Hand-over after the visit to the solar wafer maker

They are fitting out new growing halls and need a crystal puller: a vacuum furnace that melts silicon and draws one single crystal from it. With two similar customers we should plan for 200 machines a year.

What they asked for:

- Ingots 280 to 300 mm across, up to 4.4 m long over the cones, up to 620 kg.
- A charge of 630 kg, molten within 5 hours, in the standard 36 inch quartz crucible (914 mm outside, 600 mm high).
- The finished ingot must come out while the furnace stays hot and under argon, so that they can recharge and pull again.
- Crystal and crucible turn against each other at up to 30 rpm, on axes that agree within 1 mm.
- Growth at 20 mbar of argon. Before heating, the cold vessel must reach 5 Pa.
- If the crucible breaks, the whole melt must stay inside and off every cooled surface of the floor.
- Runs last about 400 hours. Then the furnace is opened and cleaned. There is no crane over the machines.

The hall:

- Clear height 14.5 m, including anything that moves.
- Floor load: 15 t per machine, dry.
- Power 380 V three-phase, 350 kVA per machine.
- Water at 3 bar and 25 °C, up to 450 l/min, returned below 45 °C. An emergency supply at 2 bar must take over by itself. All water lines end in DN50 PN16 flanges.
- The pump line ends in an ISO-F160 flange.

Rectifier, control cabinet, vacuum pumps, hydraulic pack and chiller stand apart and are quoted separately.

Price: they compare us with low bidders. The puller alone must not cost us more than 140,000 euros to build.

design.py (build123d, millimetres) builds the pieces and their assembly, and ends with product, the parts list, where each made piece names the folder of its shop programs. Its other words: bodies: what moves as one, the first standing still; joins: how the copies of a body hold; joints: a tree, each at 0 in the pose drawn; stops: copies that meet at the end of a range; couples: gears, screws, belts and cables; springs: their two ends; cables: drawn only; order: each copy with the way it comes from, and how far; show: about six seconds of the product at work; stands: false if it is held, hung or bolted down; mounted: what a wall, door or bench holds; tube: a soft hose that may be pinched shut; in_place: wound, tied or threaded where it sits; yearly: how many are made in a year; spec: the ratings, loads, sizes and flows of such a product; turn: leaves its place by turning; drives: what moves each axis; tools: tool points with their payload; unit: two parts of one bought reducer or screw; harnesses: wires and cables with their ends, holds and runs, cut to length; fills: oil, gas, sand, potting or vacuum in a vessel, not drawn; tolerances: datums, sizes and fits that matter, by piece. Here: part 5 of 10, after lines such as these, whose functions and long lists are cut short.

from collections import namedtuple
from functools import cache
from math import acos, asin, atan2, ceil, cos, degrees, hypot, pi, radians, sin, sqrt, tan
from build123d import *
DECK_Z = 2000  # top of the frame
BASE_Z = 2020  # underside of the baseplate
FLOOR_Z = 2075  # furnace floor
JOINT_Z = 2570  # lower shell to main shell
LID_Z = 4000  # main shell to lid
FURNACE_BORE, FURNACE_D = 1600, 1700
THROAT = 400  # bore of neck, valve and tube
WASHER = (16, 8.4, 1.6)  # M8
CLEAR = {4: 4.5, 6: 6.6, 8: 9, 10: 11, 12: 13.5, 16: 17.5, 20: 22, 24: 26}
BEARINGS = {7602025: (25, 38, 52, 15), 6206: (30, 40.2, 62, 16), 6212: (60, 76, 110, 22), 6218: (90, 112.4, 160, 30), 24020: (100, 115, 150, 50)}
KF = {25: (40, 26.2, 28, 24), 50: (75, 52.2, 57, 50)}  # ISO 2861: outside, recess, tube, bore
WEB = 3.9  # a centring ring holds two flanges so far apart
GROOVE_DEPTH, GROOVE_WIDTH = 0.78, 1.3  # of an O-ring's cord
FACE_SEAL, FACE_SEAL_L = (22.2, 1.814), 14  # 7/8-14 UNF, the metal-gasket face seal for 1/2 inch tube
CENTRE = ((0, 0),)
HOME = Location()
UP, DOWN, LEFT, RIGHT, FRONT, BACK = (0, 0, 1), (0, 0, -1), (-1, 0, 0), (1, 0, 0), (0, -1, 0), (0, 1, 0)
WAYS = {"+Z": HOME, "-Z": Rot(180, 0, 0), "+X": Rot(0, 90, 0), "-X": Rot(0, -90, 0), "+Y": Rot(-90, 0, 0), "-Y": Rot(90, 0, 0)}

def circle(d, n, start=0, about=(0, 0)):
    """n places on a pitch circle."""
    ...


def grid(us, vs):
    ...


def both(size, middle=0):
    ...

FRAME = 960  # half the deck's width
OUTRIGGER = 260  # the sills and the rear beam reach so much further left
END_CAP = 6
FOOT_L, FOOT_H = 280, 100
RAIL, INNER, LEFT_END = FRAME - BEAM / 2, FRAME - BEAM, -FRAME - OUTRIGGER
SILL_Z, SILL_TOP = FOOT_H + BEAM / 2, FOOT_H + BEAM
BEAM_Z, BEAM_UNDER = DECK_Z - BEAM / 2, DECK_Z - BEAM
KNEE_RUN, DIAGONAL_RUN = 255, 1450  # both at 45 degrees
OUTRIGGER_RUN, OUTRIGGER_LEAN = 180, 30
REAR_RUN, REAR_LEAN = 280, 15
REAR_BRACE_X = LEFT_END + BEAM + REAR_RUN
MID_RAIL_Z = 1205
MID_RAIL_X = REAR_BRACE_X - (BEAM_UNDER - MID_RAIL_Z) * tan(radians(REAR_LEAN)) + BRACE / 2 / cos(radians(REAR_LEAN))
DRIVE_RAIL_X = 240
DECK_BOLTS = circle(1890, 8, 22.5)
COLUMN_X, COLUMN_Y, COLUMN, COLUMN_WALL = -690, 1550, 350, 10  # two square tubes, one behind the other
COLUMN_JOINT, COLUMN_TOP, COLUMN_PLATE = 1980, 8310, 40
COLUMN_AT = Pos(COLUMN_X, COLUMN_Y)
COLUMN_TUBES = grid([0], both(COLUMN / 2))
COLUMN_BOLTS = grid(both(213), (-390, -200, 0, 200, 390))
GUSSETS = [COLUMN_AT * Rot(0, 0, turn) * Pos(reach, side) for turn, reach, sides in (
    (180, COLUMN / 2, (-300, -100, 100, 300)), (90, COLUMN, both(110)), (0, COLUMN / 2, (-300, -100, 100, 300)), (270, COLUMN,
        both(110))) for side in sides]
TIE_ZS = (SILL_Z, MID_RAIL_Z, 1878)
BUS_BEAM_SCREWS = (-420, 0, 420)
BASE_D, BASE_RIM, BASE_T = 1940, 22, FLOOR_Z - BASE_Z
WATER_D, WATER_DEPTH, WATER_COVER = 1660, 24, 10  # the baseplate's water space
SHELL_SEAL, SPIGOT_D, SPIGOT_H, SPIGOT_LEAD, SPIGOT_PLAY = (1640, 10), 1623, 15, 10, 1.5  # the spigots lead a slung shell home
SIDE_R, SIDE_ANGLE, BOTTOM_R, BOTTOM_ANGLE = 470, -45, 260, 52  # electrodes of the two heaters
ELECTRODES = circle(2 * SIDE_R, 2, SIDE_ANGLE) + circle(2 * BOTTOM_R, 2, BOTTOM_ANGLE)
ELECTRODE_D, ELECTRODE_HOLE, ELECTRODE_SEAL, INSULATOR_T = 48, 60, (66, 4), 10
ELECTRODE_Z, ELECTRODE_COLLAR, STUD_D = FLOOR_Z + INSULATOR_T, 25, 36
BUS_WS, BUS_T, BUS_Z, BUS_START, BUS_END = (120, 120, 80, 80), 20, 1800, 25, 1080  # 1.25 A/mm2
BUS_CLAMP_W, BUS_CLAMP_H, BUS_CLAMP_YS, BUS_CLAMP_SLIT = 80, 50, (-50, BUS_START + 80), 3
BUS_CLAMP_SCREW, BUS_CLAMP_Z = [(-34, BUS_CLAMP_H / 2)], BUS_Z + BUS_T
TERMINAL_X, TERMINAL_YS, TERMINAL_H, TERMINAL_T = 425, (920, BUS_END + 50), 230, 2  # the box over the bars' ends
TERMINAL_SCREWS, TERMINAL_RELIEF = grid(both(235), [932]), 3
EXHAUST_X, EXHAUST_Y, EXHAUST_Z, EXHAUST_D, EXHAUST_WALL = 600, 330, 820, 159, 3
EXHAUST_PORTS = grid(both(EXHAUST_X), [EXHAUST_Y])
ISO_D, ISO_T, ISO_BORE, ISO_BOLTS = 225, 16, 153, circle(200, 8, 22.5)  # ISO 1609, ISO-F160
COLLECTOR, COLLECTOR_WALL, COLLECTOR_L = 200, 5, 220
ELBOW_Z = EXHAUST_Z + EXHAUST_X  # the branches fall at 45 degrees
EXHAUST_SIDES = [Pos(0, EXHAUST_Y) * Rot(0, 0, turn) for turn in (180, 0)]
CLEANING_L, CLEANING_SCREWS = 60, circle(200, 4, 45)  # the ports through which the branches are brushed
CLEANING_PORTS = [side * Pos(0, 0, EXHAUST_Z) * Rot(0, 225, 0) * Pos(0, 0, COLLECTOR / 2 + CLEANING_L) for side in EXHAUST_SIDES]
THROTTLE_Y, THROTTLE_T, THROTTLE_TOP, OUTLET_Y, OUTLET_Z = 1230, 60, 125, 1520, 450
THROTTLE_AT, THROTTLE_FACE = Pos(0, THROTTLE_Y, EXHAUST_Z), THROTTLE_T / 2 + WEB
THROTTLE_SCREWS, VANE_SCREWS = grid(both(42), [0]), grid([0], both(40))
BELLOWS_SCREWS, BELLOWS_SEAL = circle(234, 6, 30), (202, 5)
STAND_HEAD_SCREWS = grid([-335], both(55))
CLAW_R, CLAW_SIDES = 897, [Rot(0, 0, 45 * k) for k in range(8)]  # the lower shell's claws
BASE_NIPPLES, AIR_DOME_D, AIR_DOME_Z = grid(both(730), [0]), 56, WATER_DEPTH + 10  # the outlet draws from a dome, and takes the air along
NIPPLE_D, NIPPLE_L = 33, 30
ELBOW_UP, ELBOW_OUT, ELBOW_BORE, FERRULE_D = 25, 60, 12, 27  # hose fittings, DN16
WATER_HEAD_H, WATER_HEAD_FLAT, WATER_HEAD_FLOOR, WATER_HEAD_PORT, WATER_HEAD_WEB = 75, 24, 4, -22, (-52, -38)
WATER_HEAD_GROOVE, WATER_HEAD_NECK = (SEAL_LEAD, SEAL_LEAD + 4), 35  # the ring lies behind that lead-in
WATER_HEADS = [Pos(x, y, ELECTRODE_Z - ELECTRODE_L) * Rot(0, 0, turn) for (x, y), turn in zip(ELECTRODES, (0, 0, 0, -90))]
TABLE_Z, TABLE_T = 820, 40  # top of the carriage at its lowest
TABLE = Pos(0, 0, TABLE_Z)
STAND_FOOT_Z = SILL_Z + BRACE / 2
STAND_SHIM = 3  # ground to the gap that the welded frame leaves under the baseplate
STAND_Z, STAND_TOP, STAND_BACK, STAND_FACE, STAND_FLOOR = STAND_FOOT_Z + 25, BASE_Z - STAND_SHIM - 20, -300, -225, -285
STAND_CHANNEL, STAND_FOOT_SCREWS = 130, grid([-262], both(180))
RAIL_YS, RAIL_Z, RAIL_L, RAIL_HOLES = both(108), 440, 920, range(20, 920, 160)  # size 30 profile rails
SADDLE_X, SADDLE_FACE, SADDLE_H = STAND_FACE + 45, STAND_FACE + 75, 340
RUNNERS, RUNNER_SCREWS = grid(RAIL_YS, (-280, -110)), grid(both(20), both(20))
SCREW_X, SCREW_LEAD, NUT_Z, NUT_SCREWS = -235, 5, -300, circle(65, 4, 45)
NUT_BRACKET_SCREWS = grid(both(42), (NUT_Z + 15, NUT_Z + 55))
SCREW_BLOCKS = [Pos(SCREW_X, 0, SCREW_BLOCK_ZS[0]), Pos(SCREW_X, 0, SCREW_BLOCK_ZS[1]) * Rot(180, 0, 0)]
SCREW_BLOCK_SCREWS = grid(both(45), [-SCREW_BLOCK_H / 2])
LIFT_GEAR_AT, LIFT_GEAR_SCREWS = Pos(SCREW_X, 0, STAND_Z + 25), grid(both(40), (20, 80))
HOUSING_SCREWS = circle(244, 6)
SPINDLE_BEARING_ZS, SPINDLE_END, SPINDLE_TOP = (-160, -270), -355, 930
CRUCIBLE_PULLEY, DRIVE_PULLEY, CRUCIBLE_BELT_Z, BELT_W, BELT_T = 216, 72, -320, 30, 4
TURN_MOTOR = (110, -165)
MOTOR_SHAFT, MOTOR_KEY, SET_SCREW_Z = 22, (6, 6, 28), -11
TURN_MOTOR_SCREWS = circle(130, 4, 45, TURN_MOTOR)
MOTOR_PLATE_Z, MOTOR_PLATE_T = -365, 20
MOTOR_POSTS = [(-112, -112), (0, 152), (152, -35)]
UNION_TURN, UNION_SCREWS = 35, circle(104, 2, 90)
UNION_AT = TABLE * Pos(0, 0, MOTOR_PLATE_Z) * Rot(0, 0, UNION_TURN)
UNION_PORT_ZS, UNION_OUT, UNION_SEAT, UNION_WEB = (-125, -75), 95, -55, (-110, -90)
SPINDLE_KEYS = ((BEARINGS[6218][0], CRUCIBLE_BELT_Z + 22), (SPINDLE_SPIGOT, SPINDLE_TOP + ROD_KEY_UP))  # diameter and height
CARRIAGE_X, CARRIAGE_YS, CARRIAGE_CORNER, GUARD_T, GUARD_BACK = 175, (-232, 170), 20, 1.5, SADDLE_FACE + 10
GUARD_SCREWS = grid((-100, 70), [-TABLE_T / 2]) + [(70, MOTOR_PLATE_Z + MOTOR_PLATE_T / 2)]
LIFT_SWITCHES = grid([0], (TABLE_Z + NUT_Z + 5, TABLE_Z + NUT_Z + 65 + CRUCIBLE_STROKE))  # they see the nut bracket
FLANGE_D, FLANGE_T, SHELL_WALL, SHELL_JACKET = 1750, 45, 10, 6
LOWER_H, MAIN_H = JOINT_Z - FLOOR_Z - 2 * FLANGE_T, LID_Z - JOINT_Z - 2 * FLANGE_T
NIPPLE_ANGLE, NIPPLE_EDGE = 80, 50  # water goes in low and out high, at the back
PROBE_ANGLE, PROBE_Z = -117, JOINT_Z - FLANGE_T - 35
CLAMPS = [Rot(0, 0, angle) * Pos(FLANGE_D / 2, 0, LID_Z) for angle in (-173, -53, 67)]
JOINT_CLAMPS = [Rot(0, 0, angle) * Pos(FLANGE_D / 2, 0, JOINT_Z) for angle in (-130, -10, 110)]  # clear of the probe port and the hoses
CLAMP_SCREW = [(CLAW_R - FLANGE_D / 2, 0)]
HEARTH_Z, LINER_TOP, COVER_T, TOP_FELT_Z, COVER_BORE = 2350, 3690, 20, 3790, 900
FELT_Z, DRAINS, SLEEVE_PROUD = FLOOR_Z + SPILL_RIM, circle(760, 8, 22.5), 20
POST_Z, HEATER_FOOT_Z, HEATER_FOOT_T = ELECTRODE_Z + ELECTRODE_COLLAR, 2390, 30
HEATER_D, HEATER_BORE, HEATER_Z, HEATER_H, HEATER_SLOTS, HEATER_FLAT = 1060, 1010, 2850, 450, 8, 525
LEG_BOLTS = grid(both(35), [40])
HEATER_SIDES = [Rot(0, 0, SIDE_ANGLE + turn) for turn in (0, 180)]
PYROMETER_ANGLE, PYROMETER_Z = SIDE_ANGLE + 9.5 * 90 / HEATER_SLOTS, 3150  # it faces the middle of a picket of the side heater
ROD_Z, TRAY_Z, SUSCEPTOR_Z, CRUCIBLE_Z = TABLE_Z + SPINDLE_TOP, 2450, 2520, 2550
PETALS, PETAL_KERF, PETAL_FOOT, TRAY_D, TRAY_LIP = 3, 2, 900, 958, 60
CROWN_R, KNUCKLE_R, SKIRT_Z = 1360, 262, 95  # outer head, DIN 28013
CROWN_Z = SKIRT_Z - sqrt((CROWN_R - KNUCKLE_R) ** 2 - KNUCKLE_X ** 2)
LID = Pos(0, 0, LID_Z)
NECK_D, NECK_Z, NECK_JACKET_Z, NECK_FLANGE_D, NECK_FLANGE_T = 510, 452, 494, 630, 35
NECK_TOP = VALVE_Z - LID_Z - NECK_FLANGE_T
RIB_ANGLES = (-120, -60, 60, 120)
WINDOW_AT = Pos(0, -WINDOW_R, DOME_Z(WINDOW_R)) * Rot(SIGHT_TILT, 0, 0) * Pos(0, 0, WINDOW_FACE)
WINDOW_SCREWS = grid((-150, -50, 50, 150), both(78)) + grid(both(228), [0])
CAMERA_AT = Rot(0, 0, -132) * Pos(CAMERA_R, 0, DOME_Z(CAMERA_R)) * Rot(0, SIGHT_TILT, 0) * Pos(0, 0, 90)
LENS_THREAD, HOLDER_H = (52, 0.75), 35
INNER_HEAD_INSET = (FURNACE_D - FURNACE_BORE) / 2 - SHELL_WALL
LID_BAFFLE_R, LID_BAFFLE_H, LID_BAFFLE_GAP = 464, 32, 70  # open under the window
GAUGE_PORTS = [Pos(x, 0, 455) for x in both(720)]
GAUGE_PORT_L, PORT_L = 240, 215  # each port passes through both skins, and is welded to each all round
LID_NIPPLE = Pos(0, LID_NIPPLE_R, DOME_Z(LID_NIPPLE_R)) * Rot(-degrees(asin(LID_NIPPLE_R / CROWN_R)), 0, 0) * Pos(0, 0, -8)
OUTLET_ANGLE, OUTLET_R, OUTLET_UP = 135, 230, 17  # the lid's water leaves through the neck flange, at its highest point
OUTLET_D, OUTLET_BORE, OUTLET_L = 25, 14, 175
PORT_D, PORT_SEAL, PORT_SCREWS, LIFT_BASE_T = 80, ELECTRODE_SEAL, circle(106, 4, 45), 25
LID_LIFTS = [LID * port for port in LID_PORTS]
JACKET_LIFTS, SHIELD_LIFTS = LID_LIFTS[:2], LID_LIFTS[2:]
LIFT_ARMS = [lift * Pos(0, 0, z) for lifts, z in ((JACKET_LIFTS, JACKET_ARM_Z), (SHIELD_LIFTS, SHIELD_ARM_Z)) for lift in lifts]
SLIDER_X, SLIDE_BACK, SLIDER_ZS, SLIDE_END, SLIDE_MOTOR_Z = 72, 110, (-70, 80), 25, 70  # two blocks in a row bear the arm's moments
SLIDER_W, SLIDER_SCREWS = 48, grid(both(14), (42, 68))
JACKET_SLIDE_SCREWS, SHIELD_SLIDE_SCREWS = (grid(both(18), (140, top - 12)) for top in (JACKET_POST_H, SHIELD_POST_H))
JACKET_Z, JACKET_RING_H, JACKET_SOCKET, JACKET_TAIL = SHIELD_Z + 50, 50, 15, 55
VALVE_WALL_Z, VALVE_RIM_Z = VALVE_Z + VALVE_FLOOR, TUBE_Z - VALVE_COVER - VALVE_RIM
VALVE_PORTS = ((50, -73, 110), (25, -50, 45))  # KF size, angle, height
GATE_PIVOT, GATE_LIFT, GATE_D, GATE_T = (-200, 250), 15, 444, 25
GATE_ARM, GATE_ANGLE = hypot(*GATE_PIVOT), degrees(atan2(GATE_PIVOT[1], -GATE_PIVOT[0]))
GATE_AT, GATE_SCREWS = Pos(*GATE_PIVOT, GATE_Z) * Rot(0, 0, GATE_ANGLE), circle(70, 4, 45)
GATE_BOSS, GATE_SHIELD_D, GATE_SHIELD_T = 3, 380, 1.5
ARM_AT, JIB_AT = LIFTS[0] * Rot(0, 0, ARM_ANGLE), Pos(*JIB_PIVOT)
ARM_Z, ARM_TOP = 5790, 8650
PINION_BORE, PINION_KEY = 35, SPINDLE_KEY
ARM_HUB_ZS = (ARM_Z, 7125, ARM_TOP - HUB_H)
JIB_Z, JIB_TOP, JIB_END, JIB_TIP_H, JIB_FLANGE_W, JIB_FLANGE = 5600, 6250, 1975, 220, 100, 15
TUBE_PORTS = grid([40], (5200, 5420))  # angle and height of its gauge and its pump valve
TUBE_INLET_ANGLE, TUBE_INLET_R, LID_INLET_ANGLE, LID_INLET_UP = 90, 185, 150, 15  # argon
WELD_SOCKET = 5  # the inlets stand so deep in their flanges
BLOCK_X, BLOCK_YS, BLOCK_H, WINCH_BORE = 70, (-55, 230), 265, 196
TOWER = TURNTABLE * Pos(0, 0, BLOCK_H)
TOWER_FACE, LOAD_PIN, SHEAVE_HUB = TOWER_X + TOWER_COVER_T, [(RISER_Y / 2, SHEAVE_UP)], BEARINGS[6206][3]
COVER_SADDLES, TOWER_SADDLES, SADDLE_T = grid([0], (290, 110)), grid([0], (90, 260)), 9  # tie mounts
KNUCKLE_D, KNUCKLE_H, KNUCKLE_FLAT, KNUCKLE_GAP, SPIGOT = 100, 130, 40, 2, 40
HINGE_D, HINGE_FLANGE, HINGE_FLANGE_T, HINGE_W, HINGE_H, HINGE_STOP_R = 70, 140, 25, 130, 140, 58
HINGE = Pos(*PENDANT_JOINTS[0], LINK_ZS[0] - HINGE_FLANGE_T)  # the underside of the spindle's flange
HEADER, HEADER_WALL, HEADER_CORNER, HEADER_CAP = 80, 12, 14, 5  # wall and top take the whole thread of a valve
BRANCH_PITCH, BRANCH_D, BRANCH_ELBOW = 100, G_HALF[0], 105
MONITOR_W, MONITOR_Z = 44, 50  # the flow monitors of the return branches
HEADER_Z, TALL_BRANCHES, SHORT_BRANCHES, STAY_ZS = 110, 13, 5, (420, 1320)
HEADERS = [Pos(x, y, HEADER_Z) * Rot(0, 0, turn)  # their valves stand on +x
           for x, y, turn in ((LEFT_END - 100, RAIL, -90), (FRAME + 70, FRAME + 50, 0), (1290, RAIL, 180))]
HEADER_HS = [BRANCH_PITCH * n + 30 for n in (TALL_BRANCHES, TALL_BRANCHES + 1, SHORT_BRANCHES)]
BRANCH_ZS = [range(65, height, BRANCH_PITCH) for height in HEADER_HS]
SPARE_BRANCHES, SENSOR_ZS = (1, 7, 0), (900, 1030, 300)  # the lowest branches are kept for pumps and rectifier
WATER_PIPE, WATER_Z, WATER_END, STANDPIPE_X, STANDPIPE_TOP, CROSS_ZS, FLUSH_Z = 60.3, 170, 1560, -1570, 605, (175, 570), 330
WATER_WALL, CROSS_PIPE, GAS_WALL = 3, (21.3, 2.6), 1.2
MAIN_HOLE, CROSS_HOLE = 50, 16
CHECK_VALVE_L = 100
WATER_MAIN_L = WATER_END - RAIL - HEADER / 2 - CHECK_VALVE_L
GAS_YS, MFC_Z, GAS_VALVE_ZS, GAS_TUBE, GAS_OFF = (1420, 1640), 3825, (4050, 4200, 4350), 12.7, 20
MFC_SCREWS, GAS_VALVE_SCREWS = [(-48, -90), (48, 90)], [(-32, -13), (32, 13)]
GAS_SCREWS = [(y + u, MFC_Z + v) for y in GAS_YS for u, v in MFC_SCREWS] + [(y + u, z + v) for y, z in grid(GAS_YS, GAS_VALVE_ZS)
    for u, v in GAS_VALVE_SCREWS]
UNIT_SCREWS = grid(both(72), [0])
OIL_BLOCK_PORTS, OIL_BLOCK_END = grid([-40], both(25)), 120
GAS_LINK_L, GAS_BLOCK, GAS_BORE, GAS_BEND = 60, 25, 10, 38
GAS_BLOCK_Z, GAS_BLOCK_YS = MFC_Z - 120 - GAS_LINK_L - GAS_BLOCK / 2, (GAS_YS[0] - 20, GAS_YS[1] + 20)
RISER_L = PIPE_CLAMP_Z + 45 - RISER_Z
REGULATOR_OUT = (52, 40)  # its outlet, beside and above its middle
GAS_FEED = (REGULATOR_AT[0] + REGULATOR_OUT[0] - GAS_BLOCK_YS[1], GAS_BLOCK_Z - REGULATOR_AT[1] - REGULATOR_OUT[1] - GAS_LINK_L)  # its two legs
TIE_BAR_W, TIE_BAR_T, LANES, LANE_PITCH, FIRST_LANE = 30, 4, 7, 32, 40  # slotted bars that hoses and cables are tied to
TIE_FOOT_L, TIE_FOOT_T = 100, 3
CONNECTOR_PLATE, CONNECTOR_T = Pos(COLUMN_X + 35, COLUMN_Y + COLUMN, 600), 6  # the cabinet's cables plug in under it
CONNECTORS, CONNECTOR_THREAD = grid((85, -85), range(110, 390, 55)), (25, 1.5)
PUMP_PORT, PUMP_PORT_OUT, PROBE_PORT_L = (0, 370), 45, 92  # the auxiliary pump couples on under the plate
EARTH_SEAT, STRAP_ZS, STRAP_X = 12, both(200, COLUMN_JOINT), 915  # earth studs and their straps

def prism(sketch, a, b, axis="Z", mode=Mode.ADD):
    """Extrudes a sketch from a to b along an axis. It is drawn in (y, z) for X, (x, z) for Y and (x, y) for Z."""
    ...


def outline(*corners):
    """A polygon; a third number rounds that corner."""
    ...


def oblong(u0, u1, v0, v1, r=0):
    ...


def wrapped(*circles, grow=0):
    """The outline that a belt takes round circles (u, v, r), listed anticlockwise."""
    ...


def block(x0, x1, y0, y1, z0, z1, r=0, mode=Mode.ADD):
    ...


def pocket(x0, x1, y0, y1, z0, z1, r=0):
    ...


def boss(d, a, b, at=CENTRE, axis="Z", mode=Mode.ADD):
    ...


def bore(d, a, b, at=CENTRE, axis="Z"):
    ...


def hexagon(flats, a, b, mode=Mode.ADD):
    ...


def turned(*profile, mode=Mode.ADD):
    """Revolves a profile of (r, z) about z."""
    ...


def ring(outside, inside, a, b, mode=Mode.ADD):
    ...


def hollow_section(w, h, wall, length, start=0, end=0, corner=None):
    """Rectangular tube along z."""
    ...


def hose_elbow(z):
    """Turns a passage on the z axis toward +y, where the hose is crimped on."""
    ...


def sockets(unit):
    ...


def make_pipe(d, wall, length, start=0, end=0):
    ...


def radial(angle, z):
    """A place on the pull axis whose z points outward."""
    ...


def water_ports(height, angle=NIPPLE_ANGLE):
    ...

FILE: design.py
def header(k):
    hollow_section(HEADER, HEADER, HEADER_WALL, HEADER_HS[k], corner=HEADER_CORNER)
    bore(BRANCH_D, 0, HEADER, grid([0], BRANCH_ZS[k]), "X")
    bore(BRANCH_D, -HEADER, 0, [(0, SENSOR_ZS[k])], "Y")


def make_supply_header():
    with BuildPart() as part:
        header(0)
        bore(MAIN_HOLE, -HEADER, 0, [(0, WATER_Z - HEADER_Z)], "X")
        bore(CROSS_HOLE, -HEADER, 0, [(0, z - HEADER_Z) for z in CROSS_ZS], "Y")
    return part.part


def make_return_header():
    with BuildPart() as part:
        header(1)
        bore(MAIN_HOLE, 0, HEADER, [(0, WATER_Z - HEADER_Z)], "Y")
    return part.part


def make_electrode_header():
    with BuildPart() as part:
        header(2)
        bore(MAIN_HOLE, -HEADER, 0, [(0, WATER_Z - HEADER_Z)], "Y")
        bore(BRANCH_D, -HEADER, 0, [(0, BRANCH_ZS[2][0])], "X")  # drain
    return part.part


def make_header_cap():
    with BuildPart() as part:
        block(*both(HEADER / 2), *both(HEADER / 2), 0, HEADER_CAP, HEADER_CORNER)
    return part.part


def make_header_top():
    with BuildPart() as part:
        block(*both(HEADER / 2), *both(HEADER / 2), 0, HEADER_WALL, HEADER_CORNER)
        bore(BRANCH_D, 0, HEADER_WALL)
    return part.part


def make_safety_valve():
    """Blows off toward +y."""
    with BuildPart() as part:
        turned((0, -12), (BRANCH_D / 2, -12), (BRANCH_D / 2, 10), (15, 10), (15, 45), (11, 50), (11, 62), (16, 62), (16, 78, 3), (0, 78))
        hexagon(27, 0, 10)
        boss(26, 0, 35, [(0, 28)], "Y")
        bore(19, 18, 35, [(0, 28)], "Y")
        bore(ELBOW_BORE, -12, 15)
    return part.part


def header_strut(length):
    with BuildPart() as part:
        block(0, length, -25, 25, 0, 10)
    return part.part


def make_header_stay():
    return header_strut(100 - HEADER / 2)


def make_header_arm():
    return header_strut(HEADERS[2].position.X - FRAME - HEADER / 2)


def ball_valve():
    turned((0, -12), (BRANCH_D / 2, -12), (BRANCH_D / 2, 0), (16, 0), (16, 16), (22, 24), (22, 56), (16, 64), (16, 84), (0, 84))
    boss(16, -38, -15, [(0, 40)], "X")


def make_branch_valve():
    with BuildPart() as part:
        ball_valve()
        prism(wrapped((0, 40, 14), (0, 115, 10)), -42, -38, "X")
        hose_elbow(BRANCH_ELBOW)
    return part.part


def make_flow_monitor():
    """Watches one circuit's flow and temperature. It has a check valve and no handle, so that no jacket can be shut in."""
    with BuildPart() as part:
        boss(BRANCH_D, -12, 0)
        boss(32, 0, 84)
        block(*both(MONITOR_W / 2), *both(MONITOR_W / 2), *both(24, MONITOR_Z), 4)
        hose_elbow(BRANCH_ELBOW)
        sockets("Flow monitor")
    return part.part


def make_spare_valve():
    """Shut, and plugged."""
    with BuildPart() as part:
        ball_valve()
        prism(wrapped((0, 40, 14), (75, 40, 10)), -42, -38, "X")
        hexagon(24, 84, 94)
        bore(ELBOW_BORE, -12, 25)
    return part.part


def make_water_sensor():
    with BuildPart() as part:
        turned((0, -40), (4, -40), (4, -12), (BRANCH_D / 2, -12), (BRANCH_D / 2, 10), (10, 10), (10, 35), (20, 40), (20, 80), (0, 80))
        hexagon(27, 0, 10)
        sockets("Water sensor")
    return part.part


def make_tie_bar(lanes):
    """A hose lies across it, on either face, between two slots for its tie."""
    first = FIRST_LANE - LANE_PITCH / 2
    with BuildPart() as part:
        end = first + lanes * LANE_PITCH + 12
        prism(outline((0, -TIE_BAR_W / 2), (end, -TIE_BAR_W / 2, 6), (end, TIE_BAR_W / 2, 6), (0, TIE_BAR_W / 2)), *both(TIE_BAR_T / 2))
        for x in range(lanes + 1):
            pocket(*both(3.5, first + x * LANE_PITCH), -6, 6, *both(TIE_BAR_T / 2), 2)
    return part.part


def make_tie_bracket():
    """A long tie bar has a wide root."""
    with BuildPart() as part:
        add(make_tie_bar(LANES))
        for side in both(1):
            prism(outline((0, side * TIE_BAR_W / 2), (0, side * TIE_FOOT_L / 2), (8, side * TIE_FOOT_L / 2), (70, side * TIE_BAR_W / 2)), *both(TIE_BAR_T / 2))
    return part.part


def make_tie_foot():
    with BuildPart() as part:
        prism(oblong(*both(TIE_BAR_W / 2), *both(TIE_FOOT_L / 2), 6), 0, TIE_FOOT_T)
    return part.part


def make_water_main():
    return make_pipe(WATER_PIPE, WATER_WALL, WATER_MAIN_L)


def make_check_valve():
    """One in each supply lets water in only, one in each return out only.
    The plant's 3 bar keep the emergency water's 2 bar shut; when they fail, it takes over"""
    pipe_r, body, (near, far) = WATER_PIPE / 2, 45, both(25, CHECK_VALVE_L / 2)
    with BuildPart() as part:
        turned((MAIN_HOLE / 2, 0), (pipe_r, 0), (pipe_r, near), (body, near, 4), (body, far, 4), (pipe_r, far), (pipe_r, CHECK_VALVE_L),
               (MAIN_HOLE / 2, CHECK_VALVE_L))
    return part.part


def make_water_flange():
    """EN 1092-1 type 01, DN50 PN16."""
    with BuildPart() as part:
        ring(165, WATER_PIPE + 0.3, 0, 20)
        bore(18, 0, 20, circle(125, 4, 45))
    return part.part


def make_standpipe():
    """Brings the emergency water to the supply header."""
    with BuildPart() as part:
        hollow_section(HEADER, HEADER, HEADER_WALL, STANDPIPE_TOP - HEADER_Z, corner=HEADER_CORNER)
        bore(MAIN_HOLE, 0, HEADER, [(0, WATER_Z - HEADER_Z)], "Y")
        bore(CROSS_HOLE, 0, HEADER, [(0, z - HEADER_Z) for z in CROSS_ZS], "X")
        bore(BRANCH_D, 0, HEADER, [(0, FLUSH_Z - HEADER_Z)], "X")  # for the valve that flushes it
    return part.part


def make_cross_pipe():
    return make_pipe(*CROSS_PIPE, HEADERS[0].position.X - STANDPIPE_X - HEADER)


def make_gas_plate():
    with BuildPart() as part:
        prism(oblong(GAS_YS[0] - 90, GAS_YS[1] + 90, MFC_Z - 150, GAS_VALVE_ZS[-1] + 100, 10), 0, 10, "X")
        bore(6, 0, 10, GAS_SCREWS, "X")
    return part.part


def face_seal_ends(z):
    boss(FACE_SEAL[0], *both(z + FACE_SEAL_L), [(-GAS_OFF, 0)])
    bore(GAS_BORE, *both(z + FACE_SEAL_L), [(-GAS_OFF, 0)])


def make_gas_gland():
    """A weld gland with its gasket and its loose nut, as made up."""
    with BuildPart() as part:
        boss(GAS_TUBE, FACE_SEAL_L, GAS_LINK_L)
        hexagon(27, 2, 22)
        bore(FACE_SEAL[0], 0, FACE_SEAL_L)
        bore(GAS_TUBE - 2 * GAS_WALL, 0, GAS_LINK_L)
    return part.part


def make_flow_controller():
    with BuildPart() as part:
        prism(oblong(-60, 60, -105, 105, 6), -6, 0, "X")
        prism(oblong(-38, 38, -120, 120, 4), -40, -6, "X")
        prism(oblong(-35, 35, -75, 75, 8), -95, -40, "X")
        face_seal_ends(120)
        bore(CLEAR[6], -6, 0, MFC_SCREWS, "X")
        sockets("Flow controller")
    return part.part


def make_gas_valve():
    gland = make_gas_gland()
    with BuildPart() as part:
        prism(oblong(-42, 42, -20, 20, 6), -6, 0, "X")
        prism(oblong(-20, 20, -45, 45, 4), -38, -6, "X")
        boss(50, -85, -38, axis="X")
        face_seal_ends(45)
        with Locations((-GAS_OFF, 0, -45 - GAS_LINK_L)):  # its inlet has the nut
            add(gland)
        bore(CLEAR[6], -6, 0, GAS_VALVE_SCREWS, "X")
        sockets("Gas valve")
    return part.part


def make_gas_riser():
    return make_pipe(GAS_TUBE, GAS_WALL, RISER_L)


def make_gas_manifold():
    start, end = GAS_BLOCK_YS
    with BuildPart() as part:
        block(*both(GAS_BLOCK / 2), start, end, *both(GAS_BLOCK / 2))
        bore(GAS_BORE + 1, start + 12, end, axis="Y")
        bore(GAS_BORE, 0, GAS_BLOCK, grid([0], GAS_YS))
    return part.part


def make_gas_feed():
    """From the regulator up to the manifold"""
    run, fall = GAS_FEED
    with BuildPart() as part:
        with BuildLine(Plane.YZ) as path:
            FilletPolyline((0, 0), (run, 0), (run, -fall), radius=GAS_BEND)
        with BuildSketch(Plane.XZ):
            Circle(GAS_TUBE / 2)
            Circle(GAS_TUBE / 2 - GAS_WALL, mode=Mode.SUBTRACT)
        sweep(path=path.line)
    return part.part


def make_pipe_bar():
    with BuildPart() as part:
        block(-40, 10, GAS_YS[0] - 90, COLUMN_Y + 280, -10, 10)
        bore(GAS_TUBE + 0.3, -10, 10, grid([-GAS_OFF], GAS_YS))
    return part.part


def make_unit_pad():
    with BuildPart() as part:
        prism(oblong(-90, 90, -30, 30, 6), 0, 10, "X")
        bore(6, 0, 10, UNIT_SCREWS, "X")
    return part.part


def unit_bracket():
    prism(oblong(-85, 85, -25, 25, 6), -6, 0, "X")
    bore(CLEAR[6], -6, 0, UNIT_SCREWS, "X")


def make_argon_regulator():
    side, top = REGULATOR_OUT
    with BuildPart() as part:
        unit_bracket()
        boss(90, -55, -6, axis="X")
        boss(55, -95, -55, axis="X")
        boss(30, -140, 70, [(-30, 0)])
        boss(70, -55, -15, [(0, 100)], "X")
        block(*both(12, -GAS_OFF), 0, side + 12, -12, top)
        boss(FACE_SEAL[0], top, top + FACE_SEAL_L, [(-GAS_OFF, side)])
        bore(GAS_BORE, -140, 6, [(-GAS_OFF - 6, 0)])  # the site's argon comes in from below
        bore(GAS_BORE + 2, -6, side + 6, [(-GAS_OFF, 0)], "Y")
        bore(GAS_BORE, 0, top + FACE_SEAL_L, [(-GAS_OFF, side)])
    return part.part


def make_air_regulator():
    with BuildPart() as part:
        unit_bracket()
        block(-76, -6, -55, 55, -180, 25, 10)
        boss(20, *both(75), [(-41, -110)], "Y")
        bore(8, *both(75), [(-41, -110)], "Y")
        sockets("Air regulator")
    return part.part


def make_air_filter_bowl():
    with BuildPart() as part:
        turned((0, 0), (0, -185), (32, -185, 22), (32, 0))
    return part.part


def make_oil_block():
    """Two spool valves: the upper ports serve the tube's lift, the lower the jib's. The power pack couples on behind."""
    with BuildPart() as part:
        unit_bracket()
        block(-76, -6, -55, 55, -90, 90, 4)
        boss(20, *both(OIL_BLOCK_END), OIL_BLOCK_PORTS)
        boss(28, -130, -76, grid(both(25), [0]), "X")
        for z in both(55):
            block(-124, -76, -35, 35, *both(23, z), 3)
            boss(44, *both(105), [(-100, z)], "Y")
        sockets("Oil block")
    return part.part


def make_seat_switch():
    """Sees the flag on the arm's middle hub while the tube sits on the valve."""
    with BuildPart() as part:
        unit_bracket()
        block(-95, -6, -20, 20, -20, 20, 4)
        boss(30, -115, -95, axis="X")
        sockets("Seat switch")
    return part.part


def make_signal_box():
    """Gathers up to eight sensors, valves and small drives on one cable."""
    with BuildPart() as part:
        unit_bracket()
        prism(oblong(-60, 60, -30, 30, 8), -56, -6, "X")
        sockets("Signal box")
    return part.part


def make_connector_plate():
    with BuildPart() as part:
        prism(outline((-120, 0), (120, 0), (120, 420, 15), (-120, 420, 15)), -CONNECTOR_T, 0)
        bore(CONNECTOR_THREAD[0], -CONNECTOR_T, 0, CONNECTORS)
        bore(KF[25][2], -CONNECTOR_T, 0, [PUMP_PORT])
    return part.part


def make_earth_stud():
    """A cable lug goes between its bare collar and its nut"""
    with BuildPart() as part:
        boss(40, 0, EARTH_SEAT / 2)
        boss(20, 0, EARTH_SEAT)
        boss(8, 0, EARTH_SEAT + 14)
        hexagon(13, EARTH_SEAT + 2, EARTH_SEAT + 10)
    return part.part


def make_bulkhead_socket(name):
    with BuildPart() as part:
        hexagon(30, 0, 6)
        boss(CONNECTOR_THREAD[0], -8, 0)
        sockets(name)
    return part.part


# ---- Where the copies stand


def up(z):
    return Pos(0, 0, z)


def within(frames, *places):
    return [frame * place for frame in frames for place in places]


def spots(points, level, way="+Z", frames=(HOME,)):
    """Places at a level along an axis, with their own z pointing that way."""
    xyz = {"X": lambda u, v: (level, u, v), "Y": lambda u, v: (u, level, v), "Z": lambda u, v: (u, v, level)}[way[1]]
    return within(frames, *[Pos(*xyz(u, v)) * WAYS[way] for u, v in points])


def seated(seal, z, facing=1):
    """An O-ring on the floor of its groove."""
    return up(z - facing * (GROOVE_DEPTH - 0.5) * seal[1])


def placed(piece, name):
    return [place * piece for key in SETS.get(name, [name]) for place in PLACES[key]]


def baffles(foot, height, count, inlet):
    """Evenly up a jacket; the first is open opposite the inlet."""
    return [up(foot + height * k / (count + 1)) * Rot(0, 0, inlet + 180 * k) for k in range(1, count + 1)]


def elbows(nipples, *turns):
    return [nipple * up(NIPPLE_L) * Rot(0, 0, turn) for nipple, turn in zip(nipples, turns)]


def tie_bars(roots, way, face, frame=HOME):
    """Bars that stand out that way from their roots."""
    return [frame * Plane(root, way, face).location for root in roots]


def heading(place, way=UP):
    """A direction of a place, in the product's frame."""
    return tuple(round(v, 9) + 0.0 for v in (place * Pos(*way)).position - place.position)


KF_HALVES = [up(WEB / 2) * Rot(0, 0, turn) for turn in (0, 180)]
PROBE_PORT = radial(PROBE_ANGLE, PROBE_Z) * up(FURNACE_BORE / 2 + 90)
VALVE_FACES = [radial(angle, VALVE_WALL_Z + z) * up(289 + length) for (_, angle, z), length in zip(VALVE_PORTS, (65, PROBE_PORT_L))]
TUBE_FACES = [radial(angle, z) * up(THROAT / 2 + 63) for angle, z in TUBE_PORTS]
KF50_PORTS = within([LID], *GAUGE_PORTS) + VALVE_FACES[:1] + TUBE_FACES
HUBS = [ARM_AT * up(z) for z in ARM_HUB_ZS] + [JIB_AT * up(ARM_Z), JIB_AT * up(JIB_TOP) * WAYS["-Z"]]
BRANCHES = [spots(grid([0], zs), HEADER / 2, "+X", [place]) for place, zs in zip(HEADERS, BRANCH_ZS)]
WATER_INLETS = spots(grid((HEADERS[0].position.X, STANDPIPE_X), [WATER_Z]), RAIL + HEADER / 2, "+Y")
WATER_OUTLETS = [Pos(x, y + HEADER / 2, WATER_Z) * WAYS["+Y"] for x, y, _ in (header.position for header in HEADERS[1:])]
WATER_MAINS = within(WATER_INLETS, up(CHECK_VALVE_L))
COLUMN_RIGHT, COLUMN_BACK = COLUMN_X + COLUMN / 2, COLUMN_Y + COLUMN
KF25_PORTS = [PROBE_PORT, VALVE_FACES[1]]
PYROMETER_AT = radial(PYROMETER_ANGLE, PYROMETER_Z) * up(FURNACE_BORE / 2 - 2 + PORT_L)
SIGHT_PORTS = [LID * CAMERA_AT, PYROMETER_AT]
NECK_OUTLET = LID * radial(OUTLET_ANGLE, NECK_TOP + OUTLET_UP) * up(NECK_FLANGE_D / 2 - WELD_SOCKET)
LID_INLET = LID * radial(LID_INLET_ANGLE, NECK_TOP + LID_INLET_UP) * up(NECK_FLANGE_D / 2 - WELD_SOCKET)
GATE_SHIELD = GATE_AT * Pos(GATE_ARM, 0, -GATE_T - GATE_BOSS - GATE_SHIELD_T)
USED_BRANCHES = [branches[spare:] for branches, spare in zip(BRANCHES, SPARE_BRANCHES)]
PENDANT_SOCKET = HINGE * up(-KNUCKLE_GAP - HINGE_H) * Rot(0, 0, 180)
CABLE_SADDLES = within(spots(COVER_SADDLES, TOWER_FACE, "+X", [TOWER]), Rot(0, 0, 90)) + spots(TOWER_SADDLES, BLOCK_YS[1], "+Y", [TOWER])

PLACES = {
    # Frame and column
    "Foot": [Pos(x, y) * Rot(0, 0, 180 * (y > 0)) for y in both(RAIL) for x in (LEFT_END + FOOT_L / 2, FRAME - FOOT_L / 2)],
    "Sill": spots(grid(both(RAIL), [SILL_Z]), LEFT_END + END_CAP, "+X"),
    "Front beam": spots([(-RAIL, BEAM_Z)], END_CAP - FRAME, "+X"),
    "Rear beam": spots([(RAIL, BEAM_Z)], LEFT_END + END_CAP, "+X"),
    "Beam cap": spots(grid(both(RAIL), (SILL_Z, BEAM_Z)), FRAME - END_CAP, "+X")
        + [Pos(-FRAME if y < 0 < z - SILL_Z else LEFT_END, y, z) * WAYS["+X"] for y, z in grid(both(RAIL), (SILL_Z, BEAM_Z))],
    "Side rail": spots([(-RAIL - OUTRIGGER, SILL_Z), (RAIL, SILL_Z), (-RAIL, BEAM_Z), (RAIL, BEAM_Z)], -INNER, "+Y"),
    "Drive rail": spots(grid(both(DRIVE_RAIL_X), [SILL_Z]), -INNER, "+Y"),
    "Post": spots([(-RAIL, -RAIL), (RAIL, -RAIL), (-RAIL - OUTRIGGER, RAIL), (RAIL, RAIL)], SILL_TOP),
    "Knee": within(spots(grid([INNER - KNEE_RUN], both(RAIL)), SILL_TOP) + spots(grid([INNER - KNEE_RUN], both(RAIL)), BEAM_UNDER, "-Z")
        + [Pos(KNEE_RUN - INNER, -RAIL, BEAM_UNDER) * Rot(0, 180, 0)], Rot(0, 45, 0)),
    "Diagonal": within(spots(grid(both(RAIL), [DIAGONAL_RUN - INNER]), BEAM_UNDER, "-Z"), Rot(0, 0, 90) * Rot(0, 45, 0)),
    "Outrigger brace": [Pos(-FRAME - OUTRIGGER_RUN, -RAIL, SILL_TOP) * Rot(0, OUTRIGGER_LEAN, 0)],
    "Rear brace": [Pos(REAR_BRACE_X, RAIL, BEAM_UNDER) * Rot(0, 180 + REAR_LEAN, 0)],
    "Mid rail": spots([(RAIL, MID_RAIL_Z)], MID_RAIL_X, "+X"),
    "Deck gusset": [Rot(0, 0, turn) * Pos(-INNER, -INNER, DECK_Z - 30) for turn in (0, 90, 180, 270)],
    "Deck pad": spots(DECK_BOLTS, DECK_Z),
    "Column flange": within([COLUMN_AT], HOME, up(COLUMN_JOINT - COLUMN_PLATE), up(COLUMN_JOINT)),
    "Pedestal tube": spots(COLUMN_TUBES, COLUMN_PLATE, frames=[COLUMN_AT]),
    "Pedestal tie": spots(grid([COLUMN_X], TIE_ZS), FRAME, "+Y"),
    "Column tube": [COLUMN_AT * Rot(0, 0, turn) * Pos(*COLUMN_TUBES[0], COLUMN_JOINT + COLUMN_PLATE) for turn in (0, 180)],
    "Column cap": [COLUMN_AT * up(COLUMN_TOP)],
    "Foot gusset": within(GUSSETS, up(COLUMN_PLATE) * WAYS["-Y"]) + within(GUSSETS, up(COLUMN_JOINT + COLUMN_PLATE) * WAYS["-Y"]),
    "Head gusset": within(GUSSETS, up(COLUMN_JOINT - COLUMN_PLATE) * WAYS["+Y"]) + within(GUSSETS[:6], up(COLUMN_TOP) * WAYS["+Y"]),
    "Column bolt": spots(COLUMN_BOLTS, COLUMN_JOINT + COLUMN_PLATE, frames=[COLUMN_AT]),
    "Column nut": spots(COLUMN_BOLTS, COLUMN_JOINT - COLUMN_PLATE, "-Z", [COLUMN_AT]),
    # Baseplate, electrodes and exhaust
    "Baseplate": [up(BASE_Z)],
    "Baseplate cover": [up(BASE_Z)],
    "Baseplate nipple": [Pos(*at, BASE_Z + z) * WAYS["-Z"] for at, z in zip(BASE_NIPPLES, (WATER_COVER, WATER_DEPTH))],
    "Baseplate screw": spots(DECK_BOLTS, BASE_Z + BASE_RIM),
    "Electrode bush": spots(ELECTRODES, FLOOR_Z),
    "Electrode seal": within(spots(ELECTRODES, 0), seated(ELECTRODE_SEAL, FLOOR_Z), seated(ELECTRODE_SEAL, ELECTRODE_Z)),
    "Electrode": spots(ELECTRODES, ELECTRODE_Z),
    "Electrode washer": spots(ELECTRODES, BASE_Z - INSULATOR_T),
    "Water head": WATER_HEADS,
    "Electrode boot": WATER_HEADS,
    "Water head seal": within(WATER_HEADS, up(sum(WATER_HEAD_GROOVE) / 2)),
    "Electrode tube": within(WATER_HEADS, up(WATER_HEAD_WEB[0])),
    "Electrode nut": spots(ELECTRODES, BASE_Z - INSULATOR_T, "-Z"),
    "Bus clamp": spots(ELECTRODES, BUS_CLAMP_Z),
    "Bus clamp screw": spots(BUS_CLAMP_SCREW, BUS_CLAMP_W / 4, "+X", spots(ELECTRODES, BUS_CLAMP_Z)),
    "Terminal box": [up(BEAM_UNDER - TERMINAL_T)],
    "Terminal screw": spots(TERMINAL_SCREWS, BEAM_UNDER - TERMINAL_T, "-Z"),
    "Long side bar": [Pos(*ELECTRODES[0], BUS_Z)],
    "Short side bar": [Pos(*ELECTRODES[1], BUS_Z)],
    "Short bottom bar": [Pos(*ELECTRODES[2], BUS_Z)],
    "Long bottom bar": [Pos(*ELECTRODES[3], BUS_Z)],
    "Bus beam": [Pos(0, RAIL, BUS_Z + BUS_T)],
    "Washer M8": spots(grid(BUS_BEAM_SCREWS, [RAIL]), BUS_Z + BUS_T, "-Z") + spots(TURN_MOTOR_SCREWS, MOTOR_PLATE_Z + MOTOR_PLATE_T, frames=[TABLE]),
    "Bus beam screw": spots(grid(BUS_BEAM_SCREWS, [RAIL]), BUS_Z + BUS_T - WASHER[2], "-Z"),
    "Bus bar screw": spots([(x, RAIL) for x, _ in ELECTRODES], BUS_Z, "-Z"),
    "Exhaust flange": spots(EXHAUST_PORTS, BASE_Z - WEB, "-Z") + within([THROTTLE_AT * WAYS[way] for way in ("-Y", "+Y")], up(THROTTLE_FACE))
        + [Pos(0, OUTLET_Y, OUTLET_Z)],
    "Centring ring": spots(EXHAUST_PORTS, BASE_Z - WEB) + within([THROTTLE_AT * WAYS[way] for way in ("-Y", "+Y")], up(THROTTLE_T / 2))
        + CLEANING_PORTS,
    "Cleaning port": CLEANING_PORTS,
    "Cleaning cover": within(CLEANING_PORTS, up(WEB)),
    "Cleaning screw": spots(CLEANING_SCREWS, WEB + ISO_T, frames=CLEANING_PORTS),
    "Exhaust screw": spots(ISO_BOLTS, ISO_T, frames=spots(EXHAUST_PORTS, BASE_Z - WEB, "-Z")
        + within([THROTTLE_AT * WAYS[way] for way in ("-Y", "+Y")], up(THROTTLE_FACE))),
    "Exhaust drop": within(EXHAUST_SIDES, Pos(EXHAUST_X, 0, ELBOW_Z)),
    "Exhaust branch": within(EXHAUST_SIDES, up(EXHAUST_Z) * Rot(0, 45, 0) * up(COLLECTOR / 2)),
    "Exhaust main": spots([(0, EXHAUST_Z)], EXHAUST_Y + COLLECTOR_L / 2 + END_CAP, "+Y"),
    "Exhaust tail": [THROTTLE_AT * WAYS["+Y"] * up(THROTTLE_FACE + ISO_T / 2) * Rot(0, 0, -90)],
    "Exhaust outlet": [Pos(0, OUTLET_Y, OUTLET_Z + ISO_T / 2) * Rot(0, 0, 90)],
    "Collector": [Pos(0, EXHAUST_Y - COLLECTOR_L / 2, EXHAUST_Z) * WAYS["+Y"] * Rot(0, 0, 45)],
    "Collector cap": [Pos(0, EXHAUST_Y - COLLECTOR_L / 2, EXHAUST_Z) * WAYS["-Y"] * Rot(0, 0, 45)],
    "Collector mouth": [Pos(0, EXHAUST_Y + COLLECTOR_L / 2, EXHAUST_Z) * WAYS["+Y"] * Rot(0, 0, 45)],
    "Throttle body": [THROTTLE_AT],
    "Throttle seal": [THROTTLE_AT * up(THROTTLE_TOP - 1.7)],
    "Throttle spindle": [THROTTLE_AT],
    "Throttle vane": spots(CENTRE, 1.5, "+X", [THROTTLE_AT]),
    "Vane screw": spots(VANE_SCREWS, 4.5, "+X", [THROTTLE_AT]),
    "Throttle motor": [THROTTLE_AT * up(THROTTLE_TOP)],
    "Throttle output": [THROTTLE_AT * up(THROTTLE_TOP)],
    "Throttle motor screw": spots(THROTTLE_SCREWS, THROTTLE_TOP + 10, frames=[THROTTLE_AT]),
    # Crucible drive
    "Stand pad": spots(STAND_FOOT_SCREWS, STAND_FOOT_Z),  # welded down once the stand hangs plumb from the baseplate
    "Stand foot": [up(STAND_Z)],
    "Stand head": [up(STAND_TOP)],
    "Stand shim": [up(BASE_Z - STAND_SHIM)],
    "Stand screw": spots(STAND_FOOT_SCREWS, STAND_Z + 20) + spots(STAND_HEAD_SCREWS, STAND_TOP, "-Z"),
    "Stand": [HOME],
    "Proximity switch": spots(LIFT_SWITCHES, STAND_BACK, "-X"),
    "Profile rail": spots(grid([STAND_FACE], RAIL_YS), RAIL_Z),
    "Rail block": [TABLE * Pos(STAND_FACE, y, z) for y, z in RUNNERS],
    "Rail screw": spots(grid(RAIL_YS, [RAIL_Z + z for z in RAIL_HOLES]), STAND_FACE + 14, "+X"),
    "Rail block screw": spots([(y + u, z + v) for y, z in RUNNERS for u, v in RUNNER_SCREWS], SADDLE_FACE, "+X", [TABLE]),
    "Screw block": SCREW_BLOCKS,
    "Screw block screw": spots(SCREW_BLOCK_SCREWS, STAND_FLOOR - SCREW_X + 21, "+X", SCREW_BLOCKS),
    "Screw bearing outer": within(SCREW_BLOCKS, up(-20)),
    "Screw bearing inner": within(SCREW_BLOCKS, up(-20)),
    "Ball screw": [SCREW_BLOCKS[0]],
    "Ball nut": [TABLE * Pos(SCREW_X, 0, NUT_Z)],
    "Ball nut screw": spots(NUT_SCREWS, NUT_Z - 12, "-Z", [TABLE * Pos(SCREW_X, 0)]),
    "Nut bracket": [TABLE * Pos(SCREW_X, 0)],
    "Nut bracket screw": spots(NUT_BRACKET_SCREWS, SADDLE_FACE, "+X", [TABLE]),
    "Lift gearbox": [LIFT_GEAR_AT],
    "Lift output": [LIFT_GEAR_AT * up(10)],
    "Lift gearbox screw": spots(LIFT_GEAR_SCREWS, STAND_BACK - SCREW_X, "-X", [LIFT_GEAR_AT]),
    "Saddle": [TABLE],
    "Table": [TABLE],
    "Table cheek": [TABLE * Pos(SADDLE_FACE, y, -TABLE_T) * WAYS["+Y"] for y in both(144)],
    "Spindle housing": [TABLE],
    "Spindle housing screw": spots(HOUSING_SCREWS, -TABLE_T - 20, "-Z", [TABLE]),
    "Crucible seal": [TABLE * up(-TABLE_T - 80)],
    "Spindle bearing outer": [TABLE * up(z) for z in SPINDLE_BEARING_ZS],
    "Spindle bearing inner": [TABLE * up(z) for z in SPINDLE_BEARING_ZS],
    "Spindle spacer": [TABLE * up(SPINDLE_BEARING_ZS[1] + BEARINGS[6218][3])],
    "Crucible shaft": [TABLE],
    "Shaft tube": [UNION_AT * up(UNION_WEB[0])],
    "Spindle key": [TABLE * Pos((d - PINION_BORE) / 2, 0, z) for d, z in SPINDLE_KEYS],

    "Crucible pulley": [TABLE * up(CRUCIBLE_BELT_Z)],
    "Spindle nut": [TABLE * up(CRUCIBLE_BELT_Z - 21)],
    "Crucible drive pulley": [TABLE * Pos(*TURN_MOTOR, CRUCIBLE_BELT_Z)],
    "Crucible belt": [TABLE * up(CRUCIBLE_BELT_Z)],
    "Crucible set screw": spots([(0, SET_SCREW_Z)], -MOTOR_SHAFT / 2 - 10, "-X", [TABLE * Pos(*TURN_MOTOR, CRUCIBLE_BELT_Z)]),
    "Belt guard": [TABLE],
    "Guard screw": spots(GUARD_SCREWS, CARRIAGE_YS[0] - GUARD_T, "-Y", [TABLE]) + spots(GUARD_SCREWS, CARRIAGE_YS[1] + GUARD_T, "+Y", [TABLE]),
    "Motor post": spots(MOTOR_POSTS, MOTOR_PLATE_Z + MOTOR_PLATE_T, frames=[TABLE]),
    "Post top screw": spots(MOTOR_POSTS, -TABLE_T / 2, frames=[TABLE]),
    "Post bottom screw": spots(MOTOR_POSTS, MOTOR_PLATE_Z, "-Z", [TABLE]),
    "Motor plate": [TABLE * up(MOTOR_PLATE_Z)],
    "Crucible motor": [TABLE * Pos(*TURN_MOTOR, MOTOR_PLATE_Z)],
    "Crucible motor shaft": [TABLE * Pos(*TURN_MOTOR, MOTOR_PLATE_Z)],
    "Crucible motor key": [TABLE * Pos(*TURN_MOTOR, CRUCIBLE_BELT_Z + BELT_W / 2)],
    "Crucible motor screw": spots(TURN_MOTOR_SCREWS, MOTOR_PLATE_Z + MOTOR_PLATE_T + WASHER[2], frames=[TABLE]),
    "Water union": [UNION_AT],
    "Water union rotor": [TABLE * up(SPINDLE_END)],
    "Water union screw": spots(UNION_SCREWS, -10, "-Z", [UNION_AT]),
    "Bellows flange": [TABLE, up(BASE_Z) * WAYS["-Z"]],
    "Bellows seal": [seated(BELLOWS_SEAL, TABLE_Z, -1), seated(BELLOWS_SEAL, BASE_Z)],
    "Bellows screw": spots(BELLOWS_SCREWS, TABLE_Z + 25) + spots(BELLOWS_SCREWS, BASE_Z - 25, "-Z"),
    "Crucible bellows": [up(TABLE_Z + 25)],
    # Shells and hot zone
    "Foot flange": [up(FLOOR_Z), up(JOINT_Z), up(LID_Z)],
    "Seat flange": [up(JOINT_Z), up(LID_Z)],
    "Shell seal": [seated(SHELL_SEAL, z) for z in (FLOOR_Z, JOINT_Z, LID_Z)],
    "Lower wall": [up(FLOOR_Z + FLANGE_T)],
    "Lower jacket": [up(FLOOR_Z + FLANGE_T)],
    "Main wall": [up(JOINT_Z + FLANGE_T)],
    "Main jacket": [up(JOINT_Z + FLANGE_T)],
    "Shell baffle": baffles(FLOOR_Z + FLANGE_T, LOWER_H, 1, NIPPLE_ANGLE) + baffles(JOINT_Z + FLANGE_T, MAIN_H, 5, NIPPLE_ANGLE),
    "Shell nipple": [radial(angle, foot + FLANGE_T + z) * up(FURNACE_D / 2 - 8) for foot, height in ((FLOOR_Z, LOWER_H), (JOINT_Z, MAIN_H))
        for _, angle, z in water_ports(height)],
    "Probe port": [PROBE_PORT],
    "Probe ring": KF25_PORTS,
    "Probe blank": KF25_PORTS,
    "Probe clamp": within(KF25_PORTS, *KF_HALVES),
    "Shell claw": within(CLAW_SIDES, Pos(FLANGE_D / 2, 0, FLOOR_Z + FLANGE_T)),
    "Shell claw screw": spots(CLAMP_SCREW, 16, frames=within(CLAW_SIDES, Pos(FLANGE_D / 2, 0, FLOOR_Z + FLANGE_T))),
    "Lid claw": within(CLAMPS, up(FLANGE_T)),
    "Lid claw screw": spots(CLAMP_SCREW, FLANGE_T + 16, frames=CLAMPS),
    "Joint claw": within(JOINT_CLAMPS, up(FLANGE_T)),
    "Joint claw screw": spots(CLAMP_SCREW, FLANGE_T + 16, frames=JOINT_CLAMPS),
    "Shell lug": within(CLAMPS, up(-FLANGE_T)),
    "Joint lug": within(JOINT_CLAMPS, up(-FLANGE_T)),
    "Spill tray": [up(FLOOR_Z)],
    "Bottom felt": [up(FELT_Z)],
    "Shaft sleeve": [up(FELT_Z)],
    "Post sleeve": spots(ELECTRODES, FELT_Z),
    "Lower liner": [up(HEARTH_Z)],
    "Lower felt": [up(HEARTH_Z)],
    "Main liner": [up(JOINT_Z)],
    "Main felt": [up(JOINT_Z)],
    "Top cover": [up(LINER_TOP)],
    "Top felt": [up(LINER_TOP + COVER_T)],
    "Heater post": spots(ELECTRODES, POST_Z),
    "Heater bolt": spots(ELECTRODES, HEATER_FOOT_Z + HEATER_FOOT_T),
    "Leg bolt": spots(LEG_BOLTS, HEATER_FLAT + HEATER_FOOT_T, "+X", within(HEATER_SIDES, up(HEATER_Z))),
    "Bottom heater": [up(HEATER_FOOT_Z) * Rot(0, 0, BOTTOM_ANGLE)],
    "Heater leg": within(HEATER_SIDES, Pos(SIDE_R, 0, HEATER_FOOT_Z)),
    "Side heater": [HEATER_SIDES[0] * up(HEATER_Z)],
    "Support rod": [up(ROD_Z)],
    "Crucible tray": [up(TRAY_Z)],
    "Susceptor petal": [up(SUSCEPTOR_Z) * Rot(0, 0, 360 * k / PETALS) for k in range(PETALS)],
    "Crucible": [up(CRUCIBLE_Z)],
    # Lid, its lifts and the isolation valve
    "Inner head": [LID],
    "Outer head": [LID],
    "Lid baffle": [LID * up(CROWN_Z + sqrt((CROWN_R - INNER_HEAD_INSET) ** 2 - LID_BAFFLE_R ** 2)) * Rot(0, 0, -90)],
    "Lid nipple": [LID * LID_NIPPLE, NECK_OUTLET * up(OUTLET_L)],
    "Neck outlet": [NECK_OUTLET],
    "Neck wall": [LID * up(NECK_Z)],
    "Neck jacket": [LID * up(NECK_JACKET_Z)],
    "Neck flange": [LID * up(NECK_TOP)],
    "Lid inlet": [LID_INLET * up(GAS_LINK_L) * WAYS["-Z"]],
    "Lid rib": [LID * Rot(0, 0, angle) * WAYS["-Y"] for angle in RIB_ANGLES],
    "Window nozzle": [LID * WINDOW_AT],
    "Window gasket": within([LID * WINDOW_AT], up(-0.2), up(16.4)),
    "Window pane": [LID * WINDOW_AT * up(1.6)],
    "Window frame": [LID * WINDOW_AT],
    "Window screw": spots(WINDOW_SCREWS, 30, frames=[LID * WINDOW_AT]),
    "Lid port": LID_LIFTS + SIGHT_PORTS[:1],
    "Pyrometer port": [PYROMETER_AT],
    "Port seal": within(LID_LIFTS + SIGHT_PORTS, seated(PORT_SEAL, 0)),
    "Port screw": spots(PORT_SCREWS, -12, "-Z", LID_LIFTS + SIGHT_PORTS),
    "Camera pane": SIGHT_PORTS,
    "Camera cushion": SIGHT_PORTS,
    "Camera holder": SIGHT_PORTS,
    "Camera": [LID * CAMERA_AT * up(HOLDER_H)],
    "Pyrometer": [PYROMETER_AT * up(HOLDER_H) * Rot(0, 0, 90)],
    "Gauge port": within([LID], *GAUGE_PORTS),
    "Gauge ring": KF50_PORTS,
    "Gauge clamp": within(KF50_PORTS, *KF_HALVES),
    "Vacuum gauge": KF50_PORTS[:1] + TUBE_FACES[:1],
    "Relief valve": KF50_PORTS[1:3],
    "Lift base": LID_LIFTS,
    "Jacket post": JACKET_LIFTS,
    "Shield post": SHIELD_LIFTS,
    "Jacket slide": JACKET_LIFTS,
    "Shield slide": SHIELD_LIFTS,
    "Jacket slider": LIFT_ARMS[:2],
    "Shield slider": LIFT_ARMS[2:],
    "Jacket slide screw": spots(JACKET_SLIDE_SCREWS, SLIDE_BACK + 4, "+X", JACKET_LIFTS),
    "Shield slide screw": spots(SHIELD_SLIDE_SCREWS, SLIDE_BACK + 15, "+X", SHIELD_LIFTS),
    "Lift arm": LIFT_ARMS,
    "Rod seal": within(LIFT_ARMS, up(1.15)),
    "Jacket arm screw": spots(SLIDER_SCREWS, SLIDER_X - 14, "-X", LIFT_ARMS[:2]),
    "Shield arm screw": spots(SLIDER_SCREWS, SLIDER_X - 14, "-X", LIFT_ARMS[2:]),
    "Rod nut": within(LIFT_ARMS, up(25)),
    "Jacket bellows": within(JACKET_LIFTS, up(LIFT_BASE_T)),
    "Shield bellows": within(SHIELD_LIFTS, up(LIFT_BASE_T)),
    "Jacket pipe": LIFT_ARMS[:2],
    "Jacket ring": [up(JACKET_Z)],
    "Jacket plug": [radial(angle, JACKET_Z + 20) * up(429) for angle in (0, 180)],
    "Jacket inner cone": [up(JACKET_Z)],
    "Jacket outer cone": [up(JACKET_Z)],
    "Jacket divider": [up(JACKET_Z) * Rot(0, 0, angle) * WAYS["-Y"] for angle in both(90)],
    "Shield rod": LIFT_ARMS[2:],
